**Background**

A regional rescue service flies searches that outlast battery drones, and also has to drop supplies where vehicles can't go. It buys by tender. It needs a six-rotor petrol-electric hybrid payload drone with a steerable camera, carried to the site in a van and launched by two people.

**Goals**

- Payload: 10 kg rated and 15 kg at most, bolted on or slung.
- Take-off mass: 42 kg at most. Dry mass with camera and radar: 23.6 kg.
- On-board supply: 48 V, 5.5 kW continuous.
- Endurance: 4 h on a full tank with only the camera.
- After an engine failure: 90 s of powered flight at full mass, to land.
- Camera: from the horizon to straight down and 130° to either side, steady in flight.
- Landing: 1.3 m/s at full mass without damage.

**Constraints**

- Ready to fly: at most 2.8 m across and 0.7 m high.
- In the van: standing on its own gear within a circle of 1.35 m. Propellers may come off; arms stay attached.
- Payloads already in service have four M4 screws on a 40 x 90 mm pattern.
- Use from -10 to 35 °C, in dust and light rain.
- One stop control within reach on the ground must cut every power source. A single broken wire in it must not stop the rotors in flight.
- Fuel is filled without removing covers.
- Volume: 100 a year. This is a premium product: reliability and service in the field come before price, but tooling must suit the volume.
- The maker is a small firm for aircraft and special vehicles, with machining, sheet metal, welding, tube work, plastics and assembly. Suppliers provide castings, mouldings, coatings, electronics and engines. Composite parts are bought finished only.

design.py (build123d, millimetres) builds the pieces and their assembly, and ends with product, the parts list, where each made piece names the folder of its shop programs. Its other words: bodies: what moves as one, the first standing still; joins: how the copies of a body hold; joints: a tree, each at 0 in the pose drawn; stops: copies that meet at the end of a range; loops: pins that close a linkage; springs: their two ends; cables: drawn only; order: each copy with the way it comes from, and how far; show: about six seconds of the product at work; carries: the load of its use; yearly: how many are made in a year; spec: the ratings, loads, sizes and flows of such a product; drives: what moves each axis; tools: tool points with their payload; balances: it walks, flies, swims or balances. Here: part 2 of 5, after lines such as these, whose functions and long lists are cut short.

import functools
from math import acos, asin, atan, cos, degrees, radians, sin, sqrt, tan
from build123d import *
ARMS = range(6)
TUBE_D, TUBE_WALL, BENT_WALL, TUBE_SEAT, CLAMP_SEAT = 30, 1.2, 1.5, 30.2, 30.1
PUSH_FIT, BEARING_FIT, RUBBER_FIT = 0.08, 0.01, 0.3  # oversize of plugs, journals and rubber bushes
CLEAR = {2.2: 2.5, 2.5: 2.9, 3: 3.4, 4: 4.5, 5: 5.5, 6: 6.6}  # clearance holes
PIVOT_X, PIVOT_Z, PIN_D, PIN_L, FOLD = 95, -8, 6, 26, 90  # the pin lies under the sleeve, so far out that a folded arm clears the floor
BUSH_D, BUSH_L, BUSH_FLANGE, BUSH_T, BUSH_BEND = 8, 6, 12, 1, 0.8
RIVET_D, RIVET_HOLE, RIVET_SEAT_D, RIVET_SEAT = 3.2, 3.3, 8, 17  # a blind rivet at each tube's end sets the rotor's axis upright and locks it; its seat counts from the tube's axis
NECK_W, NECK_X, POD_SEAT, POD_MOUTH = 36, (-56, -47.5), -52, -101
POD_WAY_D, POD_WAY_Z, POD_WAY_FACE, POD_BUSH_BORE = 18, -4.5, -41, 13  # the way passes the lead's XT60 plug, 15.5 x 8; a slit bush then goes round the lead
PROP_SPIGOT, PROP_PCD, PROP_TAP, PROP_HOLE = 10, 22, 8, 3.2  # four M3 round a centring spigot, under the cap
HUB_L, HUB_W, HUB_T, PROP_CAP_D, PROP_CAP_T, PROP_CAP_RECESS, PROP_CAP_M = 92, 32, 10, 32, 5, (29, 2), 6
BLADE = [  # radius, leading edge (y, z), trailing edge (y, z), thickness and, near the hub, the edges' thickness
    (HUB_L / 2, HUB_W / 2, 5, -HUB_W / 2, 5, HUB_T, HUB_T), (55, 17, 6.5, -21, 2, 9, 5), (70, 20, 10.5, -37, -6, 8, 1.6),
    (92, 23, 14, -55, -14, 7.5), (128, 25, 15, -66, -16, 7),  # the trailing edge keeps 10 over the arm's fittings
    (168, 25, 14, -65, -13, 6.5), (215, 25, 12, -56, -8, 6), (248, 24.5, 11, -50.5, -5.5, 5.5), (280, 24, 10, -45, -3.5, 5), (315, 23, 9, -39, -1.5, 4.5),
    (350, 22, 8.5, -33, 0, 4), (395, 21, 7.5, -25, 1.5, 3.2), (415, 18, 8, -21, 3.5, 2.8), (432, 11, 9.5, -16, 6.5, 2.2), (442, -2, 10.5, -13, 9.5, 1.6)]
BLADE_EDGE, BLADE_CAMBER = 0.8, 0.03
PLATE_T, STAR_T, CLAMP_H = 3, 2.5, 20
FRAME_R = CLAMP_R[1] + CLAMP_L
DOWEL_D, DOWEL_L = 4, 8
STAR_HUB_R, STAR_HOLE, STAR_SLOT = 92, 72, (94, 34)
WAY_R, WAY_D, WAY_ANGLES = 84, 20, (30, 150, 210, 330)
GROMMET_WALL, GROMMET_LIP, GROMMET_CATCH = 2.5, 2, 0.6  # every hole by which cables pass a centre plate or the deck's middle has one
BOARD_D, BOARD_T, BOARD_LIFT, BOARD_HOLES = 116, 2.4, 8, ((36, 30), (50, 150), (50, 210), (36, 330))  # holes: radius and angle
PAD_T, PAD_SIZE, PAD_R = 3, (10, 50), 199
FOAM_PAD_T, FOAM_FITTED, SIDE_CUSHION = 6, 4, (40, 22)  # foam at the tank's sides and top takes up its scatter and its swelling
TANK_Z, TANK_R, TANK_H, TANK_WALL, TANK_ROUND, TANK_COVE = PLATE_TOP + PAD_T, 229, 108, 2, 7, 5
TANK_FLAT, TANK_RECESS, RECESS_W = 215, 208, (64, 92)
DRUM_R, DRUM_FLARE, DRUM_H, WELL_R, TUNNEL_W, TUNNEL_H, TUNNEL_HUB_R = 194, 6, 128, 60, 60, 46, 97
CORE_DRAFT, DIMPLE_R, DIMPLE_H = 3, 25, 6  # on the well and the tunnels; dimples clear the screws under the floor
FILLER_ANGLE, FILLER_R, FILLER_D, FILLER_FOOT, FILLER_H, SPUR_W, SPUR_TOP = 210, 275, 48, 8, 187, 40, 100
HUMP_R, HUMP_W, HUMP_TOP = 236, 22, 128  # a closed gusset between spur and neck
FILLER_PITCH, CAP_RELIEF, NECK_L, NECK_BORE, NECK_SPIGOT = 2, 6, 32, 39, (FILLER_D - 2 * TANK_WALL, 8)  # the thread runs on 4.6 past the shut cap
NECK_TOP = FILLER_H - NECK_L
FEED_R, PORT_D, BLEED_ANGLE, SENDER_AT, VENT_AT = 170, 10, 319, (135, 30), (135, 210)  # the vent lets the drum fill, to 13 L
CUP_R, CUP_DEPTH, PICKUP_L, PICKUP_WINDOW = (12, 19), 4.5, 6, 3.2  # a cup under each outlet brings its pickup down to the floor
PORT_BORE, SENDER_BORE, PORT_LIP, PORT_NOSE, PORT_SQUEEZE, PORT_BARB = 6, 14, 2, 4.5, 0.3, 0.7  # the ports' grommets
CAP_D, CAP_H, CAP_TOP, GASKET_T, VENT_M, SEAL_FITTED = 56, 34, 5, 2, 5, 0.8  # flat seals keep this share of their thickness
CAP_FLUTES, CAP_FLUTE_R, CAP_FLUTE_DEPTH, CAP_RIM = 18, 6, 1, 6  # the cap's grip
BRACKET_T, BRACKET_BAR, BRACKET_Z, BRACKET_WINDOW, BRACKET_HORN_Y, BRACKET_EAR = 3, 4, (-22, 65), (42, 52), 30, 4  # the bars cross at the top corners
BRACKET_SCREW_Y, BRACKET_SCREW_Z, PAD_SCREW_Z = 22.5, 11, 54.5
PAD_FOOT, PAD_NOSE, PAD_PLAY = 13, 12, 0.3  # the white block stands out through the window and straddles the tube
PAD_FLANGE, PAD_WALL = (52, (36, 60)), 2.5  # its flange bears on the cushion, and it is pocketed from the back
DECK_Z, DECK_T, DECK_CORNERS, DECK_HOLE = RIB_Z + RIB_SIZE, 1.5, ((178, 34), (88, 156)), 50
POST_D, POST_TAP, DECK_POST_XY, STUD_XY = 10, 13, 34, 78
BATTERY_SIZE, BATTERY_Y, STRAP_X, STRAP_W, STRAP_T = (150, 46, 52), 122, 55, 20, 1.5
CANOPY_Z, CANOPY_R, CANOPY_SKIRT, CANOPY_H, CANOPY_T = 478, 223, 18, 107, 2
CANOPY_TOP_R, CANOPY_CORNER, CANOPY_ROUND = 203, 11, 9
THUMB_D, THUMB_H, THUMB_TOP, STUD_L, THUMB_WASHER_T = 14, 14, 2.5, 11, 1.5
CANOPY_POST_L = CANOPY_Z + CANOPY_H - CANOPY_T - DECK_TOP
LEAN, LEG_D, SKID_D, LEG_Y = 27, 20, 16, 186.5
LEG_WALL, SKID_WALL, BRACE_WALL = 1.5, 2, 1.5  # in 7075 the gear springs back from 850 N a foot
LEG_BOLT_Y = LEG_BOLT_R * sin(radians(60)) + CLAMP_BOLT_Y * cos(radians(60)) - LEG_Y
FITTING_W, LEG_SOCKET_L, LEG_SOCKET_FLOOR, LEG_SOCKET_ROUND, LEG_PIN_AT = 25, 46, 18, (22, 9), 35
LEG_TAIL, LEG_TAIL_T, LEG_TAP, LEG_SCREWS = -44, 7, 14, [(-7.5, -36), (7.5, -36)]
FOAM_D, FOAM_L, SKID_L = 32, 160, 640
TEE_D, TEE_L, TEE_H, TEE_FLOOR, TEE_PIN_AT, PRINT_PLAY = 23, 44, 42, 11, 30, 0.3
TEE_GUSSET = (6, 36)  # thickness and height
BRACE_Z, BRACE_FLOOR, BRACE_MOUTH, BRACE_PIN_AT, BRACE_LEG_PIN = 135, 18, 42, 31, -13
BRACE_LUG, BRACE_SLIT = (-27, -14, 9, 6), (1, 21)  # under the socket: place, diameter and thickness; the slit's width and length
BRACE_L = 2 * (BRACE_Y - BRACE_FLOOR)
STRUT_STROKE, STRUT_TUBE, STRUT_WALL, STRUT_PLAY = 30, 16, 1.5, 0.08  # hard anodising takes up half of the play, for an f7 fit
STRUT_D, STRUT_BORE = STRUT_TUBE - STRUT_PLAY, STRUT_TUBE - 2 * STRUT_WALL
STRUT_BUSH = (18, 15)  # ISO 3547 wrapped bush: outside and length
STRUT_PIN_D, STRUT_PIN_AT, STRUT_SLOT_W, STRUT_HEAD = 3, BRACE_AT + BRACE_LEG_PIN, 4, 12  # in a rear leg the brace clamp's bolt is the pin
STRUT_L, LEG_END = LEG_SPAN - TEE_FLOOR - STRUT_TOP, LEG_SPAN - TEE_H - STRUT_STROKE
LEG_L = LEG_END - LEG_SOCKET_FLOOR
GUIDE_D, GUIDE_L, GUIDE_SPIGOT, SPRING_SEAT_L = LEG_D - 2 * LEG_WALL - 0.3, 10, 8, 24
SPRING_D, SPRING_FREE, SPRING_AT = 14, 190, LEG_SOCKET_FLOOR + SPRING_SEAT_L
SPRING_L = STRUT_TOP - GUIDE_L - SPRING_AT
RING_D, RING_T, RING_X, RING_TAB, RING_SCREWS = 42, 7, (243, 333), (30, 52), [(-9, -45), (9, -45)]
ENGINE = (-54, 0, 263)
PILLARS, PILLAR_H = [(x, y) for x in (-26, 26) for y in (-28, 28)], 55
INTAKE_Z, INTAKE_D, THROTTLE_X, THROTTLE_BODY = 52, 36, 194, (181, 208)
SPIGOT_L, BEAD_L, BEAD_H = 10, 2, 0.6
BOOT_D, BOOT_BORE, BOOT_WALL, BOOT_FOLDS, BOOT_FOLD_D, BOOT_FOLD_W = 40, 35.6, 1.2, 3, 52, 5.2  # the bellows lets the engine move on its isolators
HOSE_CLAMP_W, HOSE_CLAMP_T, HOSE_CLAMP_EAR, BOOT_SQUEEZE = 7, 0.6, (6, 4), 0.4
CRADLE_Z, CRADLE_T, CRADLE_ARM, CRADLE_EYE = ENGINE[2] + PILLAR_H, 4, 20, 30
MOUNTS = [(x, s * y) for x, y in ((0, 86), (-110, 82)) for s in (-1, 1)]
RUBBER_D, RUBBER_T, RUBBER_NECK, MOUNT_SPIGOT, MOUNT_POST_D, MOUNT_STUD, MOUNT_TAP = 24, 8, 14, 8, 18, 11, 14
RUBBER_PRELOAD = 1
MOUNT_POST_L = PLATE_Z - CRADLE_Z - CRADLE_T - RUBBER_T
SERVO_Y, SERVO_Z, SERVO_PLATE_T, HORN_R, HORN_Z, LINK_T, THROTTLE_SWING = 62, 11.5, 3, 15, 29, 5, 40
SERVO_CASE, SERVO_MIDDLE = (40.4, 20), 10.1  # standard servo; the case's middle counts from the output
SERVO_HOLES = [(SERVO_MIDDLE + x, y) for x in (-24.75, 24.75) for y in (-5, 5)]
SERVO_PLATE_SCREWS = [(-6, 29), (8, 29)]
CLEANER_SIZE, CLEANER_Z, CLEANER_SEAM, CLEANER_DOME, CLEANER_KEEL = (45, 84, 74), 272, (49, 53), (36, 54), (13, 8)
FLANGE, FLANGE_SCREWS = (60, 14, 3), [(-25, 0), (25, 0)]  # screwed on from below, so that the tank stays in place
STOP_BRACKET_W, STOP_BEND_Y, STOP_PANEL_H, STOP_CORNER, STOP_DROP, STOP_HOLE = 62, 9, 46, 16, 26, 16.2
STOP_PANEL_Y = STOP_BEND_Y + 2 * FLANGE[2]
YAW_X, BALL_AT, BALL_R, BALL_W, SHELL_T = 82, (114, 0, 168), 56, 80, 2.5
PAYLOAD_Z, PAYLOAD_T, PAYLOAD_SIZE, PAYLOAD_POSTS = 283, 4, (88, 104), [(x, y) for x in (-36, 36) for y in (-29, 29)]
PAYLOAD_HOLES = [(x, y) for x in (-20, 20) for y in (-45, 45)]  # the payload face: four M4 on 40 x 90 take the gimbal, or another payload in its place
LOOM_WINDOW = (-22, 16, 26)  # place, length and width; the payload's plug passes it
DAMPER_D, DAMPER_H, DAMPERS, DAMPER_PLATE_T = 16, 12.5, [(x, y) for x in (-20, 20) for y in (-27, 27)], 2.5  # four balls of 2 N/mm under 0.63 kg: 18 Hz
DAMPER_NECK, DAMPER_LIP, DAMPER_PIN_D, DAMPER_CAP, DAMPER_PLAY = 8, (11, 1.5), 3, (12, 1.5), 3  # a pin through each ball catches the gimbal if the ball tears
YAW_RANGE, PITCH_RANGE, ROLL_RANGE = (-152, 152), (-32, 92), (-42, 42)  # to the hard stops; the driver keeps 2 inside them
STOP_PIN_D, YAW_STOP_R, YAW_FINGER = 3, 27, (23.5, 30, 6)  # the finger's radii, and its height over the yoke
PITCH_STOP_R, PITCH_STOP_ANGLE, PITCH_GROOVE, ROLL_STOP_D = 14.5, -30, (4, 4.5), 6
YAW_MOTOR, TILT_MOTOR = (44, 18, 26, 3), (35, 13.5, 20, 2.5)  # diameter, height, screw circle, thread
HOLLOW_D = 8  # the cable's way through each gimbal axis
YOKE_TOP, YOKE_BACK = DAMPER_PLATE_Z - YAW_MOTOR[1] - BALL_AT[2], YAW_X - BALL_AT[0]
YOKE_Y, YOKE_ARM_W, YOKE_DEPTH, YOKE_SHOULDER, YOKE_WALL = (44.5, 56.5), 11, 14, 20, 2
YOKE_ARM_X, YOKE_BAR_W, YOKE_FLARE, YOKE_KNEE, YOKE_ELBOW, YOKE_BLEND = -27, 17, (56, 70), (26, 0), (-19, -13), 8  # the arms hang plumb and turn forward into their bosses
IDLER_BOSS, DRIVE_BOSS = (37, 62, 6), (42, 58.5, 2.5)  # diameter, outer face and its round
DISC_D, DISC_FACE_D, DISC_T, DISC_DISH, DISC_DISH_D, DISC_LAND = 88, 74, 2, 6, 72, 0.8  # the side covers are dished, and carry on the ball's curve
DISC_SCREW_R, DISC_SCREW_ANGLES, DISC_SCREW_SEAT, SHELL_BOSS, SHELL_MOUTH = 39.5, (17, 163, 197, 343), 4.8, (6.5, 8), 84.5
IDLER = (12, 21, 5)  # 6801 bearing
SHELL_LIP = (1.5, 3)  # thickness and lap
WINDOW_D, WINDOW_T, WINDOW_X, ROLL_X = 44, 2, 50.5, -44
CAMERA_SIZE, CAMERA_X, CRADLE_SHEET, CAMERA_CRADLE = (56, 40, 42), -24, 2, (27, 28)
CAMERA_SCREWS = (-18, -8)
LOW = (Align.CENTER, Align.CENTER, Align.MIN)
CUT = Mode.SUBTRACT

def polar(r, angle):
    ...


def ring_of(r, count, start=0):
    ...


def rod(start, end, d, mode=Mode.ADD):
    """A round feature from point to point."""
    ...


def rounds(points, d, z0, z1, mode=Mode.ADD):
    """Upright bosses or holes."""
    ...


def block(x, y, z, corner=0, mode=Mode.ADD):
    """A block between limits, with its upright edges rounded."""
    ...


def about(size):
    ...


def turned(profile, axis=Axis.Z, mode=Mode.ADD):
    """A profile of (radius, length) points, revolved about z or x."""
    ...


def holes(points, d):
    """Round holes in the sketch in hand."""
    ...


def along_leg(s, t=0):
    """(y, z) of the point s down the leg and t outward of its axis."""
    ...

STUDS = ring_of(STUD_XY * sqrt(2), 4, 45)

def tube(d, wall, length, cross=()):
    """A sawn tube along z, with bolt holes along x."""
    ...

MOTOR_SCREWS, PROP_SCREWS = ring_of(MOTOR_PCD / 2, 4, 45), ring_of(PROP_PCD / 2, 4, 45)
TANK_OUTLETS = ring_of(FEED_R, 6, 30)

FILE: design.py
@functools.cache
def tank_body(wall, neck_top=NECK_TOP):
    """The tank's outside, or with a wall its room. Tunnels for the arms part the floor into six sumps."""
    with BuildSketch() as plan:
        Circle(TANK_R)
        with PolarLocations(0, 6):
            Polygon((TANK_RECESS, -RECESS_W[0] / 2), (TANK_FLAT, -RECESS_W[1] / 2), (TANK_FLAT, -100), (TANK_R + 5, -100), (TANK_R + 5, 100),
                    (TANK_FLAT, 100), (TANK_FLAT, RECESS_W[1] / 2), (TANK_RECESS, RECESS_W[0] / 2), align=None, mode=CUT)
        fillet([v for v in plan.vertices() if abs(v.Y) > 1], 20)
        if wall:
            offset(amount=-wall)
    slope = tan(radians(CORE_DRAFT))
    grown = wall + (TUNNEL_H + wall) * slope
    with BuildSketch() as tunnels:
        Circle(TUNNEL_HUB_R + grown)
        with PolarLocations(TANK_R / 2 + 10, 6):
            Rectangle(TANK_R + 20, TUNNEL_W + 2 * grown)
        fillet([v for v in tunnels.vertices() if Vector(v).length < TUNNEL_HUB_R + grown + 1], 16 - grown)
    with BuildPart() as ring:
        extrude(plan.sketch.moved(Pos(0, 0, wall)), amount=TANK_H - 2 * wall)
        fillet(ring.edges().group_by(Axis.Z)[-1], TANK_ROUND - wall)
        with BuildPart(mode=CUT) as star:
            extrude(tunnels.sketch, amount=TUNNEL_H + wall)
            draft(star.faces().filter_by(lambda f: abs(f.normal_at().Z) < 0.5), Plane.XY, CORE_DRAFT)
            fillet(star.edges().group_by(Axis.Z)[-1], TANK_COVE + wall)
        fillet([*ring.edges(Select.NEW), *ring.edges().group_by(Axis.Z)[0]], TANK_ROUND - wall)
        with Locations(*[(x, y, DIMPLE_H - DIMPLE_R) for x, y in MOUNTS if Vector(x, y).length > TUNNEL_HUB_R]):
            Sphere(DIMPLE_R + wall, mode=CUT)
        inset = wall * tan(atan(CUP_DEPTH / (CUP_R[1] - CUP_R[0])) / 2)
        with Locations(*[(x, y, wall - CUP_DEPTH) for x, y in TANK_OUTLETS]):
            Cone(CUP_R[0] - inset, CUP_R[1] - inset, CUP_DEPTH, align=LOW)
    with BuildPart() as drum:
        mitre = wall * tan(radians(22.5))
        turned([(WELL_R + wall, TUNNEL_H + wall), (DRUM_R - wall - 20, TUNNEL_H + wall), (DRUM_R + DRUM_FLARE - mitre + 1, TANK_H - wall - 1),
                (DRUM_R - wall, TANK_H + DRUM_FLARE - mitre), (DRUM_R - wall, DRUM_H - wall), (WELL_R + wall + (DRUM_H - TUNNEL_H) * slope, DRUM_H - wall)])
        fillet([e for e in drum.edges().filter_by(GeomType.CIRCLE) if e.radius < WELL_R + 10 or e.center().Z > DRUM_H - 5], TANK_ROUND - wall)
    with BuildPart() as spur:
        block((TANK_R - 20, FILLER_R), about(SPUR_W - 2 * wall), (FILLER_FOOT + 3 + wall, SPUR_TOP - wall))
        fillet(spur.edges().filter_by(Axis.X), TANK_ROUND - wall)
        with BuildPart() as neck:
            rounds([(FILLER_R, 0)], FILLER_D - 2 * wall, FILLER_FOOT + wall, neck_top)
            fillet(neck.edges().group_by(Axis.Z)[0], TANK_ROUND - wall)
        if wall:  # the powder rounds what are inside corners from without
            fillet(spur.edges(Select.NEW), wall)
        with BuildPart() as hump:
            block((HUMP_R + wall, FILLER_R), about(HUMP_W - 2 * wall), (SPUR_TOP / 2, HUMP_TOP - wall))
            fillet(hump.edges().filter_by(lambda e: e.center().X < FILLER_R - 1 and e.center().Z > SPUR_TOP / 2 + 1), TANK_ROUND - wall)
    with BuildPart() as body:
        add(ring.part)
        rounds([(0, 0)], 2 * (WELL_R + 15), 0, DRUM_H, CUT)
        add(drum.part)
        add(spur.part, rotation=(0, 0, FILLER_ANGLE))
        if wall:
            fillet([e for e in body.edges(Select.NEW) if abs(Vector(e.center().X, e.center().Y).length - TANK_R + wall) < 2], wall)
    return body.part


def make_tank():
    with BuildPart() as tank:
        add(tank_body(0))
        add(tank_body(TANK_WALL, NECK_TOP + 1), mode=CUT)
        rounds([*TANK_OUTLETS, polar(FEED_R, BLEED_ANGLE)], PORT_D, -CUP_DEPTH - 1, TANK_WALL + 1, CUT)
        rounds([polar(*SENDER_AT)], 2 * PORT_D, DRUM_H - TANK_WALL - 1, DRUM_H + 1, CUT)
        rounds([polar(*VENT_AT)], PORT_D, DRUM_H - TANK_WALL - 1, DRUM_H + 1, CUT)
    return tank.part


def make_filler_neck():
    r, (spigot, deep) = FILLER_D / 2, NECK_SPIGOT
    with BuildPart() as neck:
        turned([(NECK_BORE / 2, -deep), (spigot / 2 - 0.5, -deep), (spigot / 2, 0.5 - deep), (spigot / 2, 0), (r, 0), (r, NECK_L - 1.2), (r - 1.2, NECK_L), (NECK_BORE / 2, NECK_L)])
    return neck.part


def make_filler_cap():
    r, deep = CAP_D / 2, CAP_H - CAP_TOP
    with BuildPart() as cap:
        turned([(FILLER_D / 2, 0), (r - 0.5, 0), (r, 0.5), (r, CAP_H - 1.5), (r - 1.5, CAP_H), (VENT_M / 2, CAP_H), (VENT_M / 2, deep),
                (FILLER_D / 2 + 0.5, deep), (FILLER_D / 2 + 0.5, deep - CAP_RELIEF), (FILLER_D / 2, deep - CAP_RELIEF)])
        rounds(ring_of(r + CAP_FLUTE_R - CAP_FLUTE_DEPTH, CAP_FLUTES), 2 * CAP_FLUTE_R, CAP_RIM, CAP_H, CUT)
    return cap.part


def make_cap_gasket():
    return tube(FILLER_D + 0.5, 6, GASKET_T)


def make_tank_cushion():
    with BuildPart() as pad:
        block(about(PAD_SIZE[0]), about(PAD_SIZE[1]), (0, PAD_T), 3)
    return pad.part


def make_deck_cushion():
    with BuildPart() as pad:
        block(about(PAD_SIZE[0]), about(PAD_SIZE[1]), (0, FOAM_PAD_T), 3)
    return pad.part


def make_side_cushion():
    with BuildPart() as pad:
        block(about(SIDE_CUSHION[0]), about(SIDE_CUSHION[1]), (0, FOAM_PAD_T), 3)
    return pad.part


BRACKET_SCREWS = [(s * BRACKET_SCREW_Y, z) for z in (-BRACKET_SCREW_Z, BRACKET_SCREW_Z) for s in (-1, 1)]
PAD_SCREWS = [(s * BRACKET_SCREW_Y, PAD_SCREW_Z) for s in (-1, 1)]
PAD_BACK = TANK_RECESS + FOAM_FITTED - FRAME_R


def make_tank_bracket():
    """A light frame that straddles an arm's root and holds the pad that centres the tank."""
    (width, lintel), (foot, top) = BRACKET_WINDOW, BRACKET_Z
    with BuildPart() as bracket:
        with BuildSketch():
            with Locations(((width + BRACKET_BAR) / 2, (foot + top) / 2)):
                SlotOverall(top - foot, BRACKET_BAR, rotation=90)
            with Locations((BRACKET_SCREW_Y, -BRACKET_SCREW_Z)):
                Circle(BRACKET_EAR)
            SlotCenterPoint(((BRACKET_SCREW_Y + BRACKET_HORN_Y - BRACKET_EAR) / 2, BRACKET_SCREW_Z), (BRACKET_SCREW_Y, BRACKET_SCREW_Z), 2 * BRACKET_EAR)
            mirror(about=Plane.YZ)
            with Locations((0, PAD_SCREW_Z)):
                SlotOverall(2 * BRACKET_HORN_Y, 2 * (PAD_SCREW_Z - lintel))
            with Locations(*PAD_SCREWS):
                Circle(BRACKET_EAR)
            holes(BRACKET_SCREWS + PAD_SCREWS, CLEAR[3])
        extrude(amount=BRACKET_T)
    return bracket.part


PAD_W, PAD_TOP = BRACKET_WINDOW[0] - 2 * PAD_PLAY, BRACKET_WINDOW[1] - PAD_PLAY
PAD_POCKET = (about(PAD_W - 2 * PAD_WALL), (TUBE_D / 2 + PAD_PLAY + PAD_WALL, PAD_FLANGE[1][0] - 0.5))


def make_tank_pad():
    with BuildPart() as pad:
        block(about(PAD_W), (PAD_FOOT, PAD_TOP), (0, PAD_NOSE), BRACKET_EAR)
        rounds([(0, 0)], TUBE_D + 2 * PAD_PLAY, 0, PAD_NOSE, CUT)
        block(*PAD_POCKET, (0, PAD_NOSE - PAD_WALL), 5.5, CUT)
        block(about(PAD_FLANGE[0]), PAD_FLANGE[1], (PAD_BACK, 0), 2)
        rounds(PAD_SCREWS, 3, PAD_BACK, 0, CUT)
    return pad.part


@functools.cache
def canopy_body(wall, below=0):
    """A round skirt that rises to a hexagon with a cut corner over each arm."""
    def outline(r, z, corner, flats):
        edges = []
        for k in ARMS:
            a, b, c, d, e = (Vector(*polar(r, 60 * k + turn), z) for turn in (-corner, 0, corner, 30, 60 - corner))
            edges += [Edge.make_three_point_arc(a, b, c), Edge.make_line(c, e) if flats else Edge.make_three_point_arc(c, d, e)]
        return Wire(edges)

    taper = tan(radians(3))
    with BuildPart() as body:
        add(Solid.make_loft([outline(CANOPY_R - wall + below * taper, -below, CANOPY_CORNER + 1, False),
                             outline(CANOPY_R - wall - CANOPY_SKIRT * taper, CANOPY_SKIRT, CANOPY_CORNER + 1, False),
                             outline(CANOPY_TOP_R - wall, CANOPY_H - wall, CANOPY_CORNER, True)], ruled=True))
        fillet(body.edges().group_by(Axis.Z)[-1], CANOPY_ROUND - wall)
    return body.part


def make_canopy():
    with BuildPart() as canopy:
        add(canopy_body(0))
        add(canopy_body(CANOPY_T, 1), mode=CUT)
        rounds(STUDS, CLEAR[6], CANOPY_H - 5, CANOPY_H, CUT)
    return canopy.part


def make_canopy_post():
    r, top = POST_D / 2, CANOPY_POST_L + STUD_L
    with BuildPart() as pillar:
        turned([(2, 0), (r - 0.5, 0), (r, 0.5), (r, CANOPY_POST_L), (2.5, CANOPY_POST_L), (2.5, top - 0.6), (1.9, top), (0, top), (0, POST_TAP), (2, POST_TAP)])
    return pillar.part


def make_thumb_nut():
    with BuildPart() as nut:
        turned([(2.5, 0), (THUMB_D / 2 - 0.5, 0), (THUMB_D / 2, 0.5), (THUMB_D / 2, THUMB_H - 1), (THUMB_D / 2 - 1, THUMB_H), (0, THUMB_H), (0, THUMB_H - THUMB_TOP), (2.5, THUMB_H - THUMB_TOP)])
    return nut.part


# ======== Landing gear

def make_leg_socket():
    half, (shoulder, corner) = FITTING_W / 2, LEG_SOCKET_ROUND
    with BuildPart() as socket:
        with BuildSketch(Plane.YZ) as side:
            Polygon((LEG_TAIL, 0), (LEG_TAIL, -LEG_TAIL_T), along_leg(LEG_SOCKET_FLOOR, -half), along_leg(shoulder, -half), along_leg(shoulder, half),
                    (half / cos(radians(LEAN)), 0), align=None)
            fillet(side.vertices().sort_by_distance(along_leg(LEG_SOCKET_FLOOR, -half))[0], 5.5)
        extrude(amount=half, both=True)
        with BuildSketch(Plane((0, *along_leg(shoulder)), x_dir=(1, 0, 0), z_dir=(0, *along_leg(1)))):
            RectangleRounded(FITTING_W, FITTING_W, corner)
        extrude(amount=LEG_SOCKET_L - shoulder)
        rod((0, *along_leg(LEG_SOCKET_FLOOR)), (0, *along_leg(LEG_SOCKET_L)), LEG_D + 0.1, CUT)
        rod((-half, *along_leg(LEG_PIN_AT)), (half, *along_leg(LEG_PIN_AT)), CLEAR[3], CUT)
        rounds([(0, LEG_BOLT_Y), *LEG_SCREWS], 4, -LEG_TAP, 0, CUT)
    return socket.part


LEG_BOLT_HOLE, LEG_PIN_HOLE = LEG_PIN_AT - LEG_SOCKET_FLOOR, STRUT_PIN_AT - LEG_SOCKET_FLOOR
BRACE_HOLES = (BRACE_PIN_AT - BRACE_FLOOR, BRACE_L - BRACE_PIN_AT + BRACE_FLOOR)


LEG_MOUTH = [(STRUT_BUSH[0] / 2 + 0.3, LEG_L), (STRUT_BUSH[0] / 2, LEG_L - 0.8), (STRUT_BUSH[0] / 2, LEG_L - STRUT_BUSH[1])]


def leg_tube(pin_hole):
    """Its mouth is bored for the strut's bush."""
    with BuildPart() as piece:
        add(tube(LEG_D, LEG_WALL, LEG_L, [LEG_BOLT_HOLE]))
        rod((-LEG_D, 0, LEG_PIN_HOLE), (LEG_D, 0, LEG_PIN_HOLE), pin_hole, CUT)
        turned([(0, LEG_L), *LEG_MOUTH, (0, LEG_L - STRUT_BUSH[1])], mode=CUT)
    return piece.part


def make_front_leg():
    return leg_tube(STRUT_PIN_D)


def make_rear_leg():
    return leg_tube(CLEAR[3])


STRUT_SLOT = (STRUT_HEAD + (STRUT_SLOT_W - STRUT_PIN_D) / 2, STRUT_HEAD + STRUT_STROKE + 1)  # the centres of its ends
STRUT_BOLT_HOLE = STRUT_L + TEE_FLOOR - TEE_PIN_AT


def make_strut():
    """It hangs on its pin by the slot's upper end; the tee meets the leg's mouth before the lower end is reached."""
    with BuildPart() as strut:
        add(tube(STRUT_D, (STRUT_D - STRUT_BORE) / 2, STRUT_L))
        with BuildSketch(Plane.YZ):
            SlotCenterPoint((0, sum(STRUT_SLOT) / 2), (0, STRUT_SLOT[1]), STRUT_SLOT_W)
        extrude(amount=STRUT_D, both=True, mode=CUT)
        rod((0, -STRUT_D, STRUT_BOLT_HOLE), (0, STRUT_D, STRUT_BOLT_HOLE), CLEAR[3], CUT)
    return strut.part


GUIDE_SPIGOT_R = (STRUT_BORE + PUSH_FIT) / 2
GUIDE_OUTSIDE = [(GUIDE_SPIGOT_R - 0.5, GUIDE_SPIGOT), (GUIDE_SPIGOT_R, GUIDE_SPIGOT - 1), (GUIDE_SPIGOT_R, 0), (GUIDE_D / 2, 0)]


def make_strut_guide():
    """It caps the strut, runs in the leg's bore and bears the spring."""
    with BuildPart() as guide:
        turned([(0, GUIDE_SPIGOT), *GUIDE_OUTSIDE, (GUIDE_D / 2, 0.5 - GUIDE_L), (GUIDE_D / 2 - 0.5, -GUIDE_L), (0, -GUIDE_L)])
    return guide.part


def make_spring_seat():
    """It takes the spring's push past the leg's bolt to the socket's floor."""
    with BuildPart() as seat:
        Cylinder(GUIDE_D / 2, SPRING_SEAT_L, align=LOW)
        chamfer(seat.edges().filter_by(GeomType.CIRCLE), 0.5)
        rod((-GUIDE_D, 0, LEG_BOLT_HOLE), (GUIDE_D, 0, LEG_BOLT_HOLE), CLEAR[4], CUT)
    return seat.part


def make_skid():
    return tube(SKID_D, SKID_WALL, SKID_L)


def make_brace():
    return tube(SKID_D, BRACE_WALL, BRACE_L, BRACE_HOLES)


def make_skid_foam():
    return tube(FOAM_D, (FOAM_D - SKID_D) / 2, FOAM_L)


def make_skid_tee():
    half, (thick, high) = FITTING_W / 2, TEE_GUSSET
    with BuildPart() as tee:
        rod((-TEE_L / 2, 0, 0), (TEE_L / 2, 0, 0), TEE_D)
        turned([(0, 0), (TEE_D / 2 - 1.5, 0), (half - 0.2, TEE_FLOOR), (half - 0.2, TEE_H - 0.5), (half - 0.7, TEE_H), (0, TEE_H)])
        with BuildSketch(Plane.XZ):
            Polygon((0, 0), (TEE_L / 2, 0), (TEE_L / 2, TEE_D / 2 + 1), (half - 1, high), (0, high), align=None)
            mirror(about=Plane.YZ)
        extrude(amount=thick / 2, both=True)
        rod((0, -half, TEE_PIN_AT), (0, half, TEE_PIN_AT), 9)
        rod((-TEE_L, 0, 0), (TEE_L, 0, 0), SKID_D + PRINT_PLAY, CUT)
        rounds([(0, 0)], STRUT_TUBE + PRINT_PLAY, TEE_FLOOR, TEE_H, CUT)
        rod((0, -half, TEE_PIN_AT), (0, half, TEE_PIN_AT), CLEAR[3], CUT)
    return tee.part


def make_brace_clamp():
    """Bonded to leg and brace, so that the brace's pull of 1.3 kN doesn't hang on the bolts."""
    half, pin = FITTING_W / 2, along_leg(BRACE_LEG_PIN)
    with BuildPart() as clamp:
        rod((0, *along_leg(-TEE_L / 2)), (0, *along_leg(TEE_L / 2)), FITTING_W - 0.4)
        rod((0, 0, 0), (0, -BRACE_MOUTH, 0), TEE_D - 1)
        rod((-half, *pin), (half, *pin), 9)
        rod((-half, -BRACE_PIN_AT, 0), (half, -BRACE_PIN_AT, 0), 9)
        y, z, d, thick = BRACE_LUG
        with BuildSketch(Plane.YZ):
            SlotCenterPoint((y, z / 2), (y, z), d)
            holes([(y, z)], CLEAR[3])
        extrude(amount=thick / 2, both=True)
        rod((0, *along_leg(-TEE_L)), (0, *along_leg(TEE_L)), LEG_D + PRINT_PLAY, CUT)
        rod((0, -BRACE_FLOOR, 0), (0, -BRACE_MOUTH, 0), SKID_D + PRINT_PLAY, CUT)
        block(about(BRACE_SLIT[0]), (-BRACE_MOUTH, BRACE_SLIT[1] - BRACE_MOUTH), (z - d, 0), mode=CUT)
        rod((-half, *pin), (half, *pin), CLEAR[3], CUT)
        rod((-half, -BRACE_PIN_AT, 0), (half, -BRACE_PIN_AT, 0), CLEAR[3], CUT)
    return clamp.part


# ======== Engine mounting, throttle and stop button

ENGINE_SCREWS = [(ENGINE[0] + x, y) for x, y in PILLARS]


def make_engine_cradle():
    with BuildPart() as cradle:
        with BuildSketch():
            with Locations((ENGINE[0], 0)):
                RectangleRounded(2 * PILLARS[-1][0] + CRADLE_ARM, 2 * PILLARS[-1][1] + CRADLE_ARM, CRADLE_ARM / 2 - 1)
            for mount in MOUNTS:
                screw = min(ENGINE_SCREWS, key=lambda p: (Vector(p) - Vector(mount)).length)
                SlotCenterPoint((Vector(screw) + Vector(mount)) / 2, mount, CRADLE_ARM)
            with Locations(*MOUNTS):
                Circle(CRADLE_EYE / 2)
            holes(MOUNTS, RUBBER_NECK)
            holes(ENGINE_SCREWS, CLEAR[5])
            holes([(ENGINE[0], 0)], 44)
        extrude(amount=CRADLE_T)
    return cradle.part


MOUNT_GRIP = CRADLE_T + 2 * RUBBER_T


def make_engine_post():
    """Its spigot passes both isolators, so the engine stays captive if the rubber fails."""
    r, end = MOUNT_POST_D / 2, -MOUNT_GRIP - MOUNT_STUD
    with BuildPart() as pillar:
        turned([(0, end), (2.3, end), (3, end + 0.7), (3, -MOUNT_GRIP), (MOUNT_SPIGOT / 2, -MOUNT_GRIP), (MOUNT_SPIGOT / 2, 0), (r, 0), (r, MOUNT_POST_L - 0.5),
                (r - 0.5, MOUNT_POST_L), (2.5, MOUNT_POST_L), (2.5, MOUNT_POST_L - MOUNT_TAP), (0, MOUNT_POST_L - MOUNT_TAP)])
    return pillar.part


SERVO_SCREWS = [(x, SERVO_Y + y) for x, y in SERVO_HOLES]


def make_servo_plate():
    with BuildPart() as plate:
        with BuildSketch():
            with Locations((SERVO_MIDDLE, SERVO_Y)):
                RectangleRounded(SERVO_CASE[0] + 20, SERVO_CASE[1] + 12, 4)
            with Locations((1, 23)):
                RectangleRounded(24, 30, 3, align=(Align.CENTER, Align.MIN))
            with Locations((SERVO_MIDDLE, SERVO_Y)):
                Rectangle(SERVO_CASE[0] + 0.5, SERVO_CASE[1] + 0.5, mode=CUT)
            holes(SERVO_PLATE_SCREWS, CLEAR[3])
            holes(SERVO_SCREWS, 3)
        extrude(amount=SERVO_PLATE_T)
    return plate.part


def make_throttle_link():
    with BuildPart() as link:
        with BuildSketch():
            SlotCenterPoint((0, SERVO_Y / 2), (0, SERVO_Y), 10)
            holes([(0, 0), (0, SERVO_Y)], 4.3)
        extrude(amount=LINK_T)
    return link.part


def make_stop_bracket():
    """Hangs under the frame's rim; its panel looks outward."""
    t = FLANGE[2]
    with BuildPart() as bracket:
        with BuildSketch(Plane.YZ) as section:
            Polygon((-FLANGE[1] / 2, 0), (-FLANGE[1] / 2, -t), (STOP_PANEL_Y - t, -t), (STOP_PANEL_Y - t, -STOP_PANEL_H), (STOP_PANEL_Y, -STOP_PANEL_H), (STOP_PANEL_Y, 0), align=None)
            fillet(section.vertices().sort_by_distance((STOP_PANEL_Y, 0))[0], 2 * t)
            fillet(section.vertices().sort_by_distance((STOP_PANEL_Y - t, -t))[0], t)
        extrude(amount=STOP_BRACKET_W / 2, both=True)
        fillet(bracket.edges().filter_by(Axis.Y).group_by(Axis.Z)[0], STOP_CORNER)
        rounds(FLANGE_SCREWS, CLEAR[3], -t, 0, CUT)
        rod((0, 0, -STOP_DROP), (0, STOP_PANEL_Y, -STOP_DROP), STOP_HOLE, CUT)
    return bracket.part


# ======== Gimbal

YAW_SCREWS, TILT_SCREWS = ring_of(YAW_MOTOR[2] / 2, 4), ring_of(TILT_MOTOR[2] / 2, 4, 45)
DISC_SCREWS = [polar(DISC_SCREW_R, a) for a in DISC_SCREW_ANGLES]


def make_payload_plate():
    with BuildPart() as plate:
        with BuildSketch():
            RectangleRounded(*PAYLOAD_SIZE, 16)
            holes(PAYLOAD_POSTS, CLEAR[4])
            holes(PAYLOAD_HOLES, 4)
            holes(DAMPERS, DAMPER_CAP[0] + 3)
            with Locations((LOOM_WINDOW[0], 0)):
                RectangleRounded(*LOOM_WINDOW[1:], 5, mode=CUT)
        extrude(amount=PAYLOAD_T)
    return plate.part

def make_gimbal_plate():
    """The gimbal's top: it comes off the payload face with four screws."""
    with BuildPart() as plate:
        with BuildSketch():
            RectangleRounded(2 * PAYLOAD_HOLES[-1][0] + DAMPER_D + 2, PAYLOAD_SIZE[1], 7)
            holes(PAYLOAD_HOLES, CLEAR[4])
            holes(DAMPERS, DAMPER_NECK)
            RectangleRounded(2 * PAYLOAD_HOLES[-1][0] + 8, LOOM_WINDOW[2], 5, mode=CUT)
        extrude(amount=DAMPER_PLATE_T)
    return plate.part


def make_damper_plate():
    with BuildPart() as plate:
        with BuildSketch():
            RectangleRounded(2 * DAMPERS[-1][0] + DAMPER_D + 1, 2 * DAMPERS[-1][1] + DAMPER_D + 1, DAMPER_D / 2)
            with Locations((YAW_STOP_R, 0)):
                Circle(6)
            holes(DAMPERS, DAMPER_NECK)
            holes([*YAW_SCREWS, (YAW_STOP_R, 0)], CLEAR[3])
            holes([(0, 0)], HOLLOW_D + 2)
        extrude(amount=DAMPER_PLATE_T)
    return plate.part


def yoke_body(wall):
    """The fork's outside, or with a wall the cable duct in it."""
    (inner, outer), top, (low, high) = YOKE_Y, YOKE_TOP - 1, YOKE_FLARE
    back, front, (bend, heel), under = YOKE_ARM_X - YOKE_ARM_W / 2, YOKE_ARM_X + YOKE_ARM_W / 2, YOKE_KNEE, YOKE_ELBOW[1]
    with BuildPart() as body:
        with BuildSketch(Plane.YZ):
            with Locations((0, top - wall)):
                RectangleRounded(2 * (outer - wall), 3 * top, YOKE_SHOULDER - wall, align=(Align.CENTER, Align.MAX))
            with Locations((0, top - YOKE_DEPTH + wall)):
                RectangleRounded(2 * (inner + wall), 3 * top, YOKE_SHOULDER - YOKE_DEPTH + wall, align=(Align.CENTER, Align.MAX), mode=CUT)
        extrude(amount=BALL_R, both=True)
        with BuildSketch(Plane.XZ) as side:
            Polygon((front - YOKE_BAR_W, 2 * top), (front - YOKE_BAR_W, high), (back, low), (back, heel), YOKE_ELBOW, (0, 1.2 * under), (0, -under / 2),
                    (front + YOKE_ARM_W / 2, -under / 2), (front, bend), (front, 2 * top), align=None)
            fillet([v for v in side.vertices() if v.X < front + 1 and v.Y < top], YOKE_BLEND)
            if wall:
                offset(amount=-wall, kind=Kind.INTERSECTION)
        extrude(amount=outer, both=True, mode=Mode.INTERSECT)
        for way, (d, face, rim) in ((-1, IDLER_BOSS), (1, DRIVE_BOSS)):
            with BuildPart() as boss:
                rod((0, way * (inner + wall), 0), (0, way * (face - wall), 0), d - 2 * wall)
                fillet(boss.edges().filter_by(GeomType.CIRCLE).sort_by(lambda e: way * e.arc_center.Y)[-1], rim - wall)
    return body.part


def yaw_finger():
    """A sector at the yoke's back, whose flanks meet the stop screw in the damper plate."""
    (near, far, high), half = YAW_FINGER, 180 - YAW_RANGE[1] - degrees(asin(STOP_PIN_D / 2 / YAW_STOP_R))
    root = YAW_MOTOR[0] / 2 - 2
    with BuildPart() as finger:
        with BuildSketch(Plane.XZ.rotated((0, 0, 180 - half))):
            Polygon((root, -12), (far, -3), (far, high), (near, high), (near, -1), (root, -1), align=None)
        revolve(axis=Axis.Z, revolution_arc=2 * half)
    return Pos(YOKE_BACK, 0, YOKE_TOP) * finger.part


YOKE_HUB_T = 3


def make_yoke():
    inner, outer = YOKE_Y[0], DRIVE_BOSS[1]
    seat = BALL_W / 2 + DISC_T + TILT_MOTOR[1]
    with BuildPart() as yoke:
        add(yoke_body(0))
        add(yoke_body(YOKE_WALL), mode=CUT)
        rounds([(YOKE_BACK, 0)], YAW_MOTOR[0], YOKE_TOP - YOKE_DEPTH - 2, YOKE_TOP)
        screws = [(YOKE_BACK + x, y) for x, y in ring_of(YAW_MOTOR[2] / 2, 4, 45)]
        rounds(screws, CLEAR[3], 0, YOKE_TOP, CUT)
        rounds(screws, 6.5, 0, YOKE_TOP - YOKE_HUB_T, CUT)
        duct_z = YOKE_TOP - 1 - YOKE_DEPTH / 2
        rounds([(YOKE_BACK, 0)], HOLLOW_D, duct_z, YOKE_TOP, CUT)
        rod((YOKE_BACK, -YAW_MOTOR[0] / 2 - 1, duct_z), (YOKE_BACK, YAW_MOTOR[0] / 2 + 1, duct_z), HOLLOW_D - 1, CUT)
        rod((0, seat, 0), (0, outer - 1, 0), DRIVE_BOSS[0] - YOKE_WALL)  # pitch motor's seat
        rod((0, inner, 0), (0, seat, 0), TILT_MOTOR[0] + 2.5, CUT)
        for x, z in TILT_SCREWS:
            rod((x, seat, z), (x, outer, z), CLEAR[2.5], CUT)
        rod((0, -inner, 0), (0, -inner - IDLER[2] - 1.5, 0), IDLER_BOSS[0] - YOKE_WALL)  # idler bearing's seat
        rod((0, -inner, 0), (0, -inner - IDLER[2], 0), IDLER[1] + PRINT_PLAY, CUT)  # the adhesive sets with the bearing on its journal
        rod((0, -inner, 0), (0, -inner - IDLER[2] - 2, 0), IDLER[1] - 3, CUT)
        with BuildSketch(Plane.XZ.offset(inner)):  # the pitch stop's screw runs in this groove
            play = degrees((PITCH_GROOVE[0] - STOP_PIN_D) / 2 / PITCH_STOP_R)
            with BuildLine(mode=Mode.PRIVATE):
                run = CenterArc((0, 0), PITCH_STOP_R, PITCH_STOP_ANGLE - PITCH_RANGE[1] + play, PITCH_RANGE[1] - PITCH_RANGE[0] - 2 * play)
            SlotArc(run, PITCH_GROOVE[0])
        extrude(amount=PITCH_GROOVE[1], mode=CUT)
        add(yaw_finger())
    return yoke.part


SHELL_W = BALL_W - 2 * DISC_DISH


def ball_shell(side):
    """The front (1) or rear (-1) half, between the side covers."""
    half, inner, (boss, deep) = SHELL_W / 2, BALL_R - SHELL_T, SHELL_BOSS
    with BuildPart() as shell:
        Sphere(BALL_R, rotation=(90, 90, 0))
        Sphere(inner, rotation=(90, 90, 0), mode=CUT)
        rod((0, -BALL_R, 0), (0, BALL_R, 0), SHELL_MOUTH, CUT)
        with BuildPart():  # bosses for the covers' screws
            with BuildSketch(Plane.XZ.offset(half - deep), Plane.XZ.offset(-half)):
                for angle in DISC_SCREW_ANGLES:
                    SlotCenterPoint(polar(DISC_SCREW_R + deep, angle), polar(DISC_SCREW_R, angle), boss)
            extrude(amount=deep)
            Sphere(BALL_R - 1, rotation=(90, 90, 0), mode=Mode.INTERSECT)
        block(sorted((0, side * BALL_R)), about(SHELL_W), about(2 * BALL_R), mode=Mode.INTERSECT)
        for x, z in DISC_SCREWS:
            for s in (-1, 1):
                rod((x, s * half, z), (x, s * (half - boss), z), 1.8, CUT)
    return shell.part


def make_front_shell():
    with BuildPart() as shell:
        add(ball_shell(1))
        with BuildPart():  # a lip that laps inside the rear half's rim
            (thick, lap), wall = SHELL_LIP, BALL_R - SHELL_T
            r = wall - PRINT_PLAY
            turned([(r - thick, -lap), (r - 0.5, -lap), (r, 0.5 - lap), (r, 0), (wall + 1, 0), (wall + 1, 2 * lap), (r - thick, lap)], Axis.X)
            block(about(BALL_R), about(SHELL_W - 2 * lap), about(2 * BALL_R), mode=Mode.INTERSECT)
        turned([(0, WINDOW_X - 5), (WINDOW_D / 2 + 7.5, WINDOW_X - 5), (WINDOW_D / 2 + 1.5, WINDOW_X), (0, WINDOW_X)], Axis.X)
        turned([(0, 0), (WINDOW_D / 2 - 2, 0), (WINDOW_D / 2 - 2, WINDOW_X - WINDOW_T), (WINDOW_D / 2 + 0.15, WINDOW_X - WINDOW_T), (WINDOW_D / 2 + 0.15, WINDOW_X),
                (BALL_R, WINDOW_X), (BALL_R, BALL_R + 1), (0, BALL_R + 1)], Axis.X, CUT)
    return shell.part


ROLL_SEAT_T, CRADLE_X = 3, ROLL_X + TILT_MOTOR[1]


def make_rear_shell():
    with BuildPart() as shell:
        add(ball_shell(-1))
        rod((ROLL_X, 0, 0), (SHELL_T - BALL_R + 0.5, 0, 0), TILT_MOTOR[2] + 10)  # roll motor's seat
        stop = -(CAMERA_CRADLE[1] + ROLL_STOP_D) / 2 / cos(radians(ROLL_RANGE[1]))  # a post that the cradle's lower edge meets
        rod((2 * SHELL_T - BALL_R + 1, 0, stop), (CRADLE_X + CRADLE_SHEET + 1, 0, stop), ROLL_STOP_D)
        for y, z in TILT_SCREWS:
            rod((ROLL_X, y, z), (-BALL_R, y, z), CLEAR[2.5], CUT)
            rod((ROLL_X - ROLL_SEAT_T, y, z), (-BALL_R, y, z), 5.5, CUT)
    return shell.part


DISC_RIM = [(DISC_D / 2, -DISC_DISH), (DISC_D / 2, DISC_LAND - DISC_DISH), (DISC_FACE_D / 2, DISC_T)]
DISC_SEAT_Z = DISC_T - DISC_DISH


def side_cover(hub):
    """A dished disc with a hub's profile; its screws are sunk in the bevel."""
    with BuildPart() as disc:
        turned([(HOLLOW_D / 2, 0), (DISC_DISH_D / 2, 0), (DISC_DISH_D / 2, -DISC_DISH), *DISC_RIM, *hub, (HOLLOW_D / 2, hub[-1][1] if hub else DISC_T)])
        rounds(DISC_SCREWS, CLEAR[2.2], -DISC_DISH, DISC_T, CUT)
        rounds(DISC_SCREWS, DISC_SCREW_SEAT, DISC_SEAT_Z, DISC_T, CUT)
    return disc.part


def make_drive_disc():
    with BuildPart() as disc:
        add(side_cover([]))
        rounds(TILT_SCREWS, CLEAR[2.5], 0, DISC_T, CUT)
    return disc.part


IDLER_SHOULDER = YOKE_Y[0] - BALL_W / 2
IDLER_END, JOURNAL_R = IDLER_SHOULDER + IDLER[2] + 0.5, (IDLER[0] + BEARING_FIT) / 2
IDLER_HUB_R, IDLER_HUB_T, PITCH_STOP = IDLER_BOSS[0] / 2 - 1, IDLER_SHOULDER - 1, polar(PITCH_STOP_R, PITCH_STOP_ANGLE)
IDLER_HUB = [(IDLER_HUB_R, DISC_T), (IDLER_HUB_R, IDLER_HUB_T), (IDLER[0] / 2 + 1.2, IDLER_HUB_T),
             (IDLER[0] / 2 + 1.2, IDLER_SHOULDER), (JOURNAL_R, IDLER_SHOULDER), (JOURNAL_R, IDLER_END - 0.4), (JOURNAL_R - 0.4, IDLER_END)]


def make_idler_disc():
    with BuildPart() as disc:
        add(side_cover(IDLER_HUB))
        rounds([PITCH_STOP], STOP_PIN_D, 0, IDLER_HUB_T, CUT)
    return disc.part


def make_camera_cradle():
    (length, height), half, t = CAMERA_CRADLE, CAMERA_SIZE[1] / 2, CRADLE_SHEET
    with BuildPart() as cradle:
        with BuildSketch():
            RectangleRounded(2 * length, 2 * (half + t), 2 * t, align=(Align.MIN, Align.CENTER))
            with Locations((t, 0)):
                RectangleRounded(2 * length, 2 * half, t, align=(Align.MIN, Align.CENTER), mode=CUT)
            Rectangle(length, 3 * half, align=(Align.MIN, Align.CENTER), mode=Mode.INTERSECT)
        extrude(amount=height / 2, both=True)
        for y, z in TILT_SCREWS:
            rod((0, y, z), (t, y, z), CLEAR[2.5], CUT)
        for x in CAMERA_SCREWS:
            rod((x - CRADLE_X, -2 * half, 0), (x - CRADLE_X, 2 * half, 0), CLEAR[2.5], CUT)
    return cradle.part


# ======== Bought: fasteners and small standard parts

SCREW_HEADS = {"ISO4762": {2.5: (4.5, 2.5, 2), 3: (5.5, 3, 2.5), 4: (7, 4, 3), 5: (8.5, 5, 4)},
               "ISO7380": {2.5: (4.7, 1.4, 1.5), 3: (5.7, 1.65, 2), 4: (7.6, 2.2, 2.5), 5: (9.5, 2.75, 3), 6: (10.5, 3.3, 4)},
               "TAPPING": {2.2: (4.2, 1.8, 1.5)}}  # across, high, key
STANDOFF_FLATS = 5.5
NUTS = {"ISO10511": {3: (5.5, 2.4, 4), 4: (7, 3.2, 5), 6: (10, 5.2, 7)}, "ISO4035": {8: (13, 4, 4)}}  # across flats, hexagon's height, whole height


def screw(standard, d, length):
    across, high, key = SCREW_HEADS[standard][d]
    head = [(across / 2, 0.9 * high), (0.45 * across, high)] if standard == "ISO4762" else [(across / 2, 0.2 * high), (0.4 * across, 0.68 * high), (0.22 * across, high)]
    with BuildPart() as piece:
        turned([(0, -length), (0.38 * d, -length), (d / 2, 0.12 * d - length), (d / 2, 0), (across / 2, 0), *head, (0, high)])
        with BuildSketch(Plane.XY.offset(0.45 * high)):
            RegularPolygon(key / 2, 6, major_radius=False)
        extrude(amount=high, mode=CUT)
    return piece.part


def nut(standard, d):
    flats, hexagon, high = NUTS[standard][d]
    with BuildPart() as piece:
        with BuildSketch():
            RegularPolygon(flats / 2, 6, major_radius=False)
        extrude(amount=hexagon)
        Cylinder(0.47 * flats, high, align=LOW)
        Cylinder(d / 2, high, align=LOW, mode=CUT)
    return piece.part


def washer(bore, d, thick):
    return tube(d, (d - bore) / 2, thick)


def dowel(d, length):
    with BuildPart() as pin:
        Cylinder(d / 2, length, align=LOW)
        chamfer(pin.edges().filter_by(GeomType.CIRCLE), d / 10)
    return pin.part


def make_clamp_dowel():
    return dowel(DOWEL_D, DOWEL_L)


def make_hinge_pin():
    return dowel(PIN_D, PIN_L)


def blind_rivet(wall):
    """As set, through its seat and a tube's wall; the mandrel's stump is drawn with it"""
    r, back = RIVET_D / 2, TUBE_D / 2 - wall - RIVET_SEAT
    with BuildPart() as rivet:
        turned([(0, 0.4), (1, 0.4), (1, 1.3), (2.5, 1), (3.35, 0.45), (3.35, 0), (r, 0), (r, back), (r + 0.35, back - 0.15), (2.3, back - 1.3),
                (r + 0.1, back - RIVET_D), (0.9, back - RIVET_D - 1.2), (0, back - RIVET_D - 1.2)])
    return rivet.part


def make_tube_rivet():
    return blind_rivet(TUBE_WALL)


def make_bent_tube_rivet():
    return blind_rivet(BENT_WALL)


def make_hinge_bush():
    """A rolled strip: it is sold oversize and takes its size from the reamed hole."""
    with BuildPart() as bush:
        turned([(PIN_D / 2, BUSH_T), (PIN_D / 2, BUSH_T - BUSH_L), (BUSH_D / 2 - 0.2, BUSH_T - BUSH_L), (BUSH_D / 2, BUSH_T - BUSH_L + 0.6), (BUSH_D / 2, 0),
                (BUSH_FLANGE / 2, 0), (BUSH_FLANGE / 2, BUSH_T)])
        fillet(bush.edges().filter_by(GeomType.CIRCLE).filter_by_position(Axis.Z, -0.1, 0.1).sort_by(SortBy.RADIUS)[0], BUSH_BEND)
        fillet(bush.edges().filter_by(GeomType.CIRCLE).group_by(Axis.Z)[-1].sort_by(SortBy.RADIUS)[0], 0.9 * BUSH_T)
        block(about(0.16), (-BUSH_FLANGE, 0), about(3 * BUSH_L), mode=CUT)
    return bush.part


def make_strut_bush():
    outside, length = STRUT_BUSH
    with BuildPart() as bush:
        add(washer(STRUT_TUBE, outside, length))
        chamfer(bush.edges().filter_by(GeomType.CIRCLE), 0.2)
        block(about(0.24), (-outside, 0), (0, length), mode=CUT)
    return bush.part


def make_strut_pin():
    with BuildPart() as pin:
        add(tube(STRUT_PIN_D, 0.6, LEG_D))
        chamfer(pin.edges().filter_by(GeomType.CIRCLE).group_by(SortBy.RADIUS)[-1], 0.3)
        block(about(0.36), (-STRUT_PIN_D, 0), (0, LEG_D), mode=CUT)
    return pin.part


def make_strut_spring():
    """As fitted; it is greased, and swells to 16 at the stroke's end."""
    with BuildPart() as spring:
        Cylinder(SPRING_D / 2, SPRING_L, align=LOW)
    return spring.part


def make_board_standoff():
    with BuildPart() as standoff:
        Cylinder(0.59 * STANDOFF_FLATS, BOARD_LIFT, align=LOW)
        chamfer(standoff.edges().filter_by(GeomType.CIRCLE), 0.08 * STANDOFF_FLATS)
        with BuildSketch():
            RegularPolygon(STANDOFF_FLATS / 2, 6, major_radius=False, rotation=30)
        extrude(amount=BOARD_LIFT, mode=Mode.INTERSECT)
        Cylinder(1.5, BOARD_LIFT, align=LOW, mode=CUT)
    return standoff.part


def make_link_screw():
    with BuildPart() as piece:
        turned([(0, -7), (1.5, -7), (1.5, -1.5), (1.1, -1.5), (1.1, 0), (2, 0), (2, 6), (3.5, 6), (3.5, 9), (0, 9)])
        with BuildSketch(Plane.XY.offset(7)):
            RegularPolygon(1, 6, major_radius=False)
        extrude(amount=2, mode=CUT)
    return piece.part


def make_skid_plug():
    # Its stem has ribs that fold to the tube's bore; it is drawn plain
    r, stem = SKID_D / 2, (SKID_D + PUSH_FIT) / 2 - SKID_WALL
    with BuildPart() as plug:
        turned([(0, 3), (r - 1, 3), (r, 2), (r, 0), (stem, 0), (stem, -11), (stem - 1.5, -11), (stem - 1.5, 0), (0, 0)])
    return plug.part


def grommet(hole, panel):
    """Pushed in from above: its nose is a cone with a small catch."""
    r, under = hole / 2, -panel
    bore, rim = r - GROMMET_WALL, r + GROMMET_WALL
    with BuildPart() as ring:
        turned([(bore, under - GROMMET_LIP), (r - 1, under - GROMMET_LIP), (r + GROMMET_CATCH, under), (r, under), (r, 0), (rim, 0), (rim, GROMMET_LIP), (bore, GROMMET_LIP)])
        fillet(ring.edges().filter_by(GeomType.CIRCLE).group_by(Axis.Z)[-1], 0.4 * GROMMET_LIP)
    return ring.part


def make_grommet():
    return grommet(WAY_D, PLATE_T)


def make_well_grommet():
    return grommet(STAR_HOLE, STAR_T)


def make_deck_grommet():
    return grommet(DECK_HOLE, DECK_T)


def cable_bush(hole, bore, length, collar=1.5):
    r = (hole + RUBBER_FIT) / 2
    with BuildPart() as bush:
        turned([(bore / 2, -length), (r - 0.5, -length), (r, 0.5 - length), (r, 0), (r + collar, 0), (r + collar, collar), (bore / 2, collar)])
    return bush.part


def make_pod_bush():
    with BuildPart() as bush:
        add(cable_bush(POD_WAY_D, POD_BUSH_BORE, POD_WAY_FACE - POD_SEAT, 1.2))
        block(about(0.2), (0, POD_WAY_D), about(2 * POD_WAY_D), mode=CUT)
    return bush.part


def make_yaw_bush():
    return cable_bush(HOLLOW_D + 2, 7, DAMPER_PLATE_T)


def make_idler_bush():
    return cable_bush(HOLLOW_D, 5.5, IDLER_END)


def port_seal(hole, bore):
    """A top-hat grommet, z outward from the tank's skin; the fitting's stem spreads it against the hole."""
    r, catch = hole / 2 + PORT_SQUEEZE, -TANK_WALL - 0.4
    with BuildPart() as seal:
        turned([(bore / 2, -PORT_NOSE), (r - 0.8, -PORT_NOSE), (r + 0.5, catch), (r, catch), (r, 0), (hole / 2 + 3, 0), (hole / 2 + 3, PORT_LIP), (bore / 2, PORT_LIP)])
    return seal.part


def barbed_stem(bore):
    """The profile of what goes through such a grommet, from its tip to its shoulder."""
    r = bore / 2
    return [(r - 0.2, -PORT_NOSE - 2), (r + PORT_BARB, -PORT_NOSE), (r + PORT_SQUEEZE, -PORT_NOSE), (r + PORT_SQUEEZE, PORT_LIP)]


def make_port_grommet():
    return port_seal(PORT_D, PORT_BORE)


def make_sender_grommet():
    return port_seal(2 * PORT_D, SENDER_BORE)


def make_canopy_washer():
    return washer(5, THUMB_D - 1, THUMB_WASHER_T)


CLEANER_X = RING_X[0] - CLEANER_SIZE[0]
BOOT_L = CLEANER_X - ENGINE[0] - THROTTLE_BODY[1]


def make_intake_boot():
    """Two collars, with thin folds between them."""
    free = BOOT_L - 2 * SPIGOT_L
    with BuildPart() as boot:
        with BuildSketch(Plane.XZ) as section:
            for inset, mode in ((0, Mode.ADD), (BOOT_WALL, CUT)):
                with Locations((0, BOOT_L / 2)):
                    Rectangle(BOOT_D / 2 - inset, free if inset else BOOT_L, align=(Align.MIN, Align.CENTER), mode=mode)
                    with GridLocations(1, free / BOOT_FOLDS, 1, BOOT_FOLDS):
                        SlotOverall(BOOT_FOLD_D - 2 * inset, BOOT_FOLD_W - 2 * inset, mode=mode)
            with Locations((BOOT_BORE / 2, 0)):
                Rectangle(BOOT_FOLD_D, BOOT_L, align=(Align.MIN, Align.MIN), mode=Mode.INTERSECT)
        revolve(axis=Axis.Z)
    return boot.part


def spigot(root, way):
    """The profile of a beaded spigot for the boot, from its root to its end."""
    r, end = INTAKE_D / 2, root + way * SPIGOT_L
    return [(r, root), (r, end - way * BEAD_L), (r + BEAD_H, end - way * (BEAD_L - BEAD_H)), (r - 0.2, end), (0, end)]


def ear_clamp(r):
    """A band with one ear, as it is after pinching."""
    wide, high = HOSE_CLAMP_EAR
    with BuildPart() as clamp:
        with BuildSketch():
            for t, mode in ((HOSE_CLAMP_T, Mode.ADD), (0, CUT)):
                Circle(r + t, mode=mode)
                RectangleRounded(r + high + t, wide + 2 * t, 1 + t, align=(Align.MIN, Align.CENTER), mode=mode)
        extrude(amount=HOSE_CLAMP_W)
    return clamp.part


def make_hose_clamp():
    return ear_clamp(BOOT_D / 2 - BOOT_SQUEEZE)


def make_neck_band():
    """It bonds the tank's neck; the filler neck's spigot backs the wall under it."""
    return ear_clamp(FILLER_D / 2)


def make_isolator():
    free, bore = RUBBER_T + RUBBER_PRELOAD, (MOUNT_SPIGOT - RUBBER_FIT) / 2
    with BuildPart() as rubber:
        turned([(bore, -CRADLE_T / 2), (RUBBER_NECK / 2, -CRADLE_T / 2), (RUBBER_NECK / 2, 0), (RUBBER_D / 2, 0), (RUBBER_D / 2, free - 3),
                (MOUNT_POST_D / 2, free), (bore, free)])
    return rubber.part


DAMPER_TOP, DAMPER_FOOT = DAMPER_H + DAMPER_PLATE_T + DAMPER_LIP[1], -DAMPER_PLATE_T - DAMPER_LIP[1]  # from the damper plate's top
DAMPER_PIN_END = DAMPER_FOOT - DAMPER_PLAY - DAMPER_CAP[1]


def make_damper_rubber():
    """A hollow ball with a neck and a lip at each end, which button into the plates."""
    neck, (lip, high) = DAMPER_NECK / 2, DAMPER_LIP
    with BuildPart() as rubber:
        with Locations((0, 0, DAMPER_H / 2)):
            Sphere(DAMPER_D / 2)
        block(about(DAMPER_D + 1), about(DAMPER_D + 1), (0, DAMPER_H), mode=Mode.INTERSECT)
        turned([(0, DAMPER_FOOT), (neck - 0.3, DAMPER_FOOT), (lip / 2, DAMPER_FOOT + high), (neck, DAMPER_FOOT + high), (neck, DAMPER_TOP - high), (lip / 2, DAMPER_TOP - high),
                (neck - 0.3, DAMPER_TOP), (0, DAMPER_TOP)])
        with Locations((0, 0, DAMPER_H / 2)):
            Sphere(DAMPER_D / 2 - 1.8, mode=CUT)
        rounds([(0, 0)], DAMPER_NECK - 2.5, DAMPER_FOOT, DAMPER_H / 2, CUT)
        rounds([(0, 0)], DAMPER_PIN_D - RUBBER_FIT, DAMPER_H / 2, DAMPER_TOP, CUT)
    return rubber.part


def make_damper_pin():
    r, (head, high) = DAMPER_PIN_D / 2, DAMPER_CAP
    with BuildPart() as pin:
        turned([(0, DAMPER_PIN_END - 1.5), (r - 0.5, DAMPER_PIN_END - 1.5), (r + 0.35, DAMPER_PIN_END), (r, DAMPER_PIN_END), (r, DAMPER_TOP), (head / 2, DAMPER_TOP),
                (head / 2, DAMPER_TOP + high), (0, DAMPER_TOP + high)])
        block(about(1), about(head), (DAMPER_PIN_END - 1.5, DAMPER_FOOT + 1), mode=CUT)  # the barb's halves spring together
    return pin.part


def make_damper_cap():
    return washer(DAMPER_PIN_D, *DAMPER_CAP)


def make_battery_strap():
    width, high = BATTERY_SIZE[1], BATTERY_SIZE[2] + DECK_T
    with BuildPart() as strap:
        with BuildSketch(Plane.YZ):
            with Locations((0, high / 2 - DECK_T)):
                RectangleRounded(width + 2 * STRAP_T, high + 2 * STRAP_T, STRAP_T)
                Rectangle(width, high, mode=CUT)
        extrude(amount=STRAP_W / 2, both=True)
    return strap.part


# ======== Bought: rotor drives

def blade_section(row, hand):
    """A cambered aerofoil with a narrow land at each edge."""
    r, y0, z0, y1, z1, thick, edge = (*row, BLADE_EDGE)[:7]
    nose, chord = Vector(r, hand * y0, z0), Vector(0, hand * (y1 - y0), z1 - z0)
    camber = BLADE_CAMBER * chord.length * min(2 * r / HUB_L - 1, 1)
    sides = []
    for side in (1, -1):
        points = []
        for u in (0, 0.04, 0.12, 0.3, 0.5, 0.75, 1):
            full = 2.6 * sqrt(u) * (1 - u)
            points.append(nose + chord * u + Vector(0, 0, 4 * camber * u * (1 - u) + side * (edge + (thick - edge) * full) / 2))
        sides.append(points)
    top, bottom = sides
    return Wire([Edge.make_spline(top), Edge.make_line(top[-1], bottom[-1]), Edge.make_spline(bottom[::-1]), Edge.make_line(bottom[0], top[0])])


def propeller(hand):
    blade = Solid.make_loft([blade_section(row, hand) for row in BLADE])
    with BuildPart() as prop:
        block(about(HUB_L), about(HUB_W), (0, HUB_T))
        with PolarLocations(0, 2):
            add(blade)
        rounds([(0, 0)], PROP_SPIGOT + 0.1, 0, HUB_T, CUT)
        rounds(PROP_SCREWS, PROP_HOLE, 0, HUB_T, CUT)
    return prop.part


def make_propeller_ccw():
    return propeller(1)


def make_propeller_cw():
    return propeller(-1)
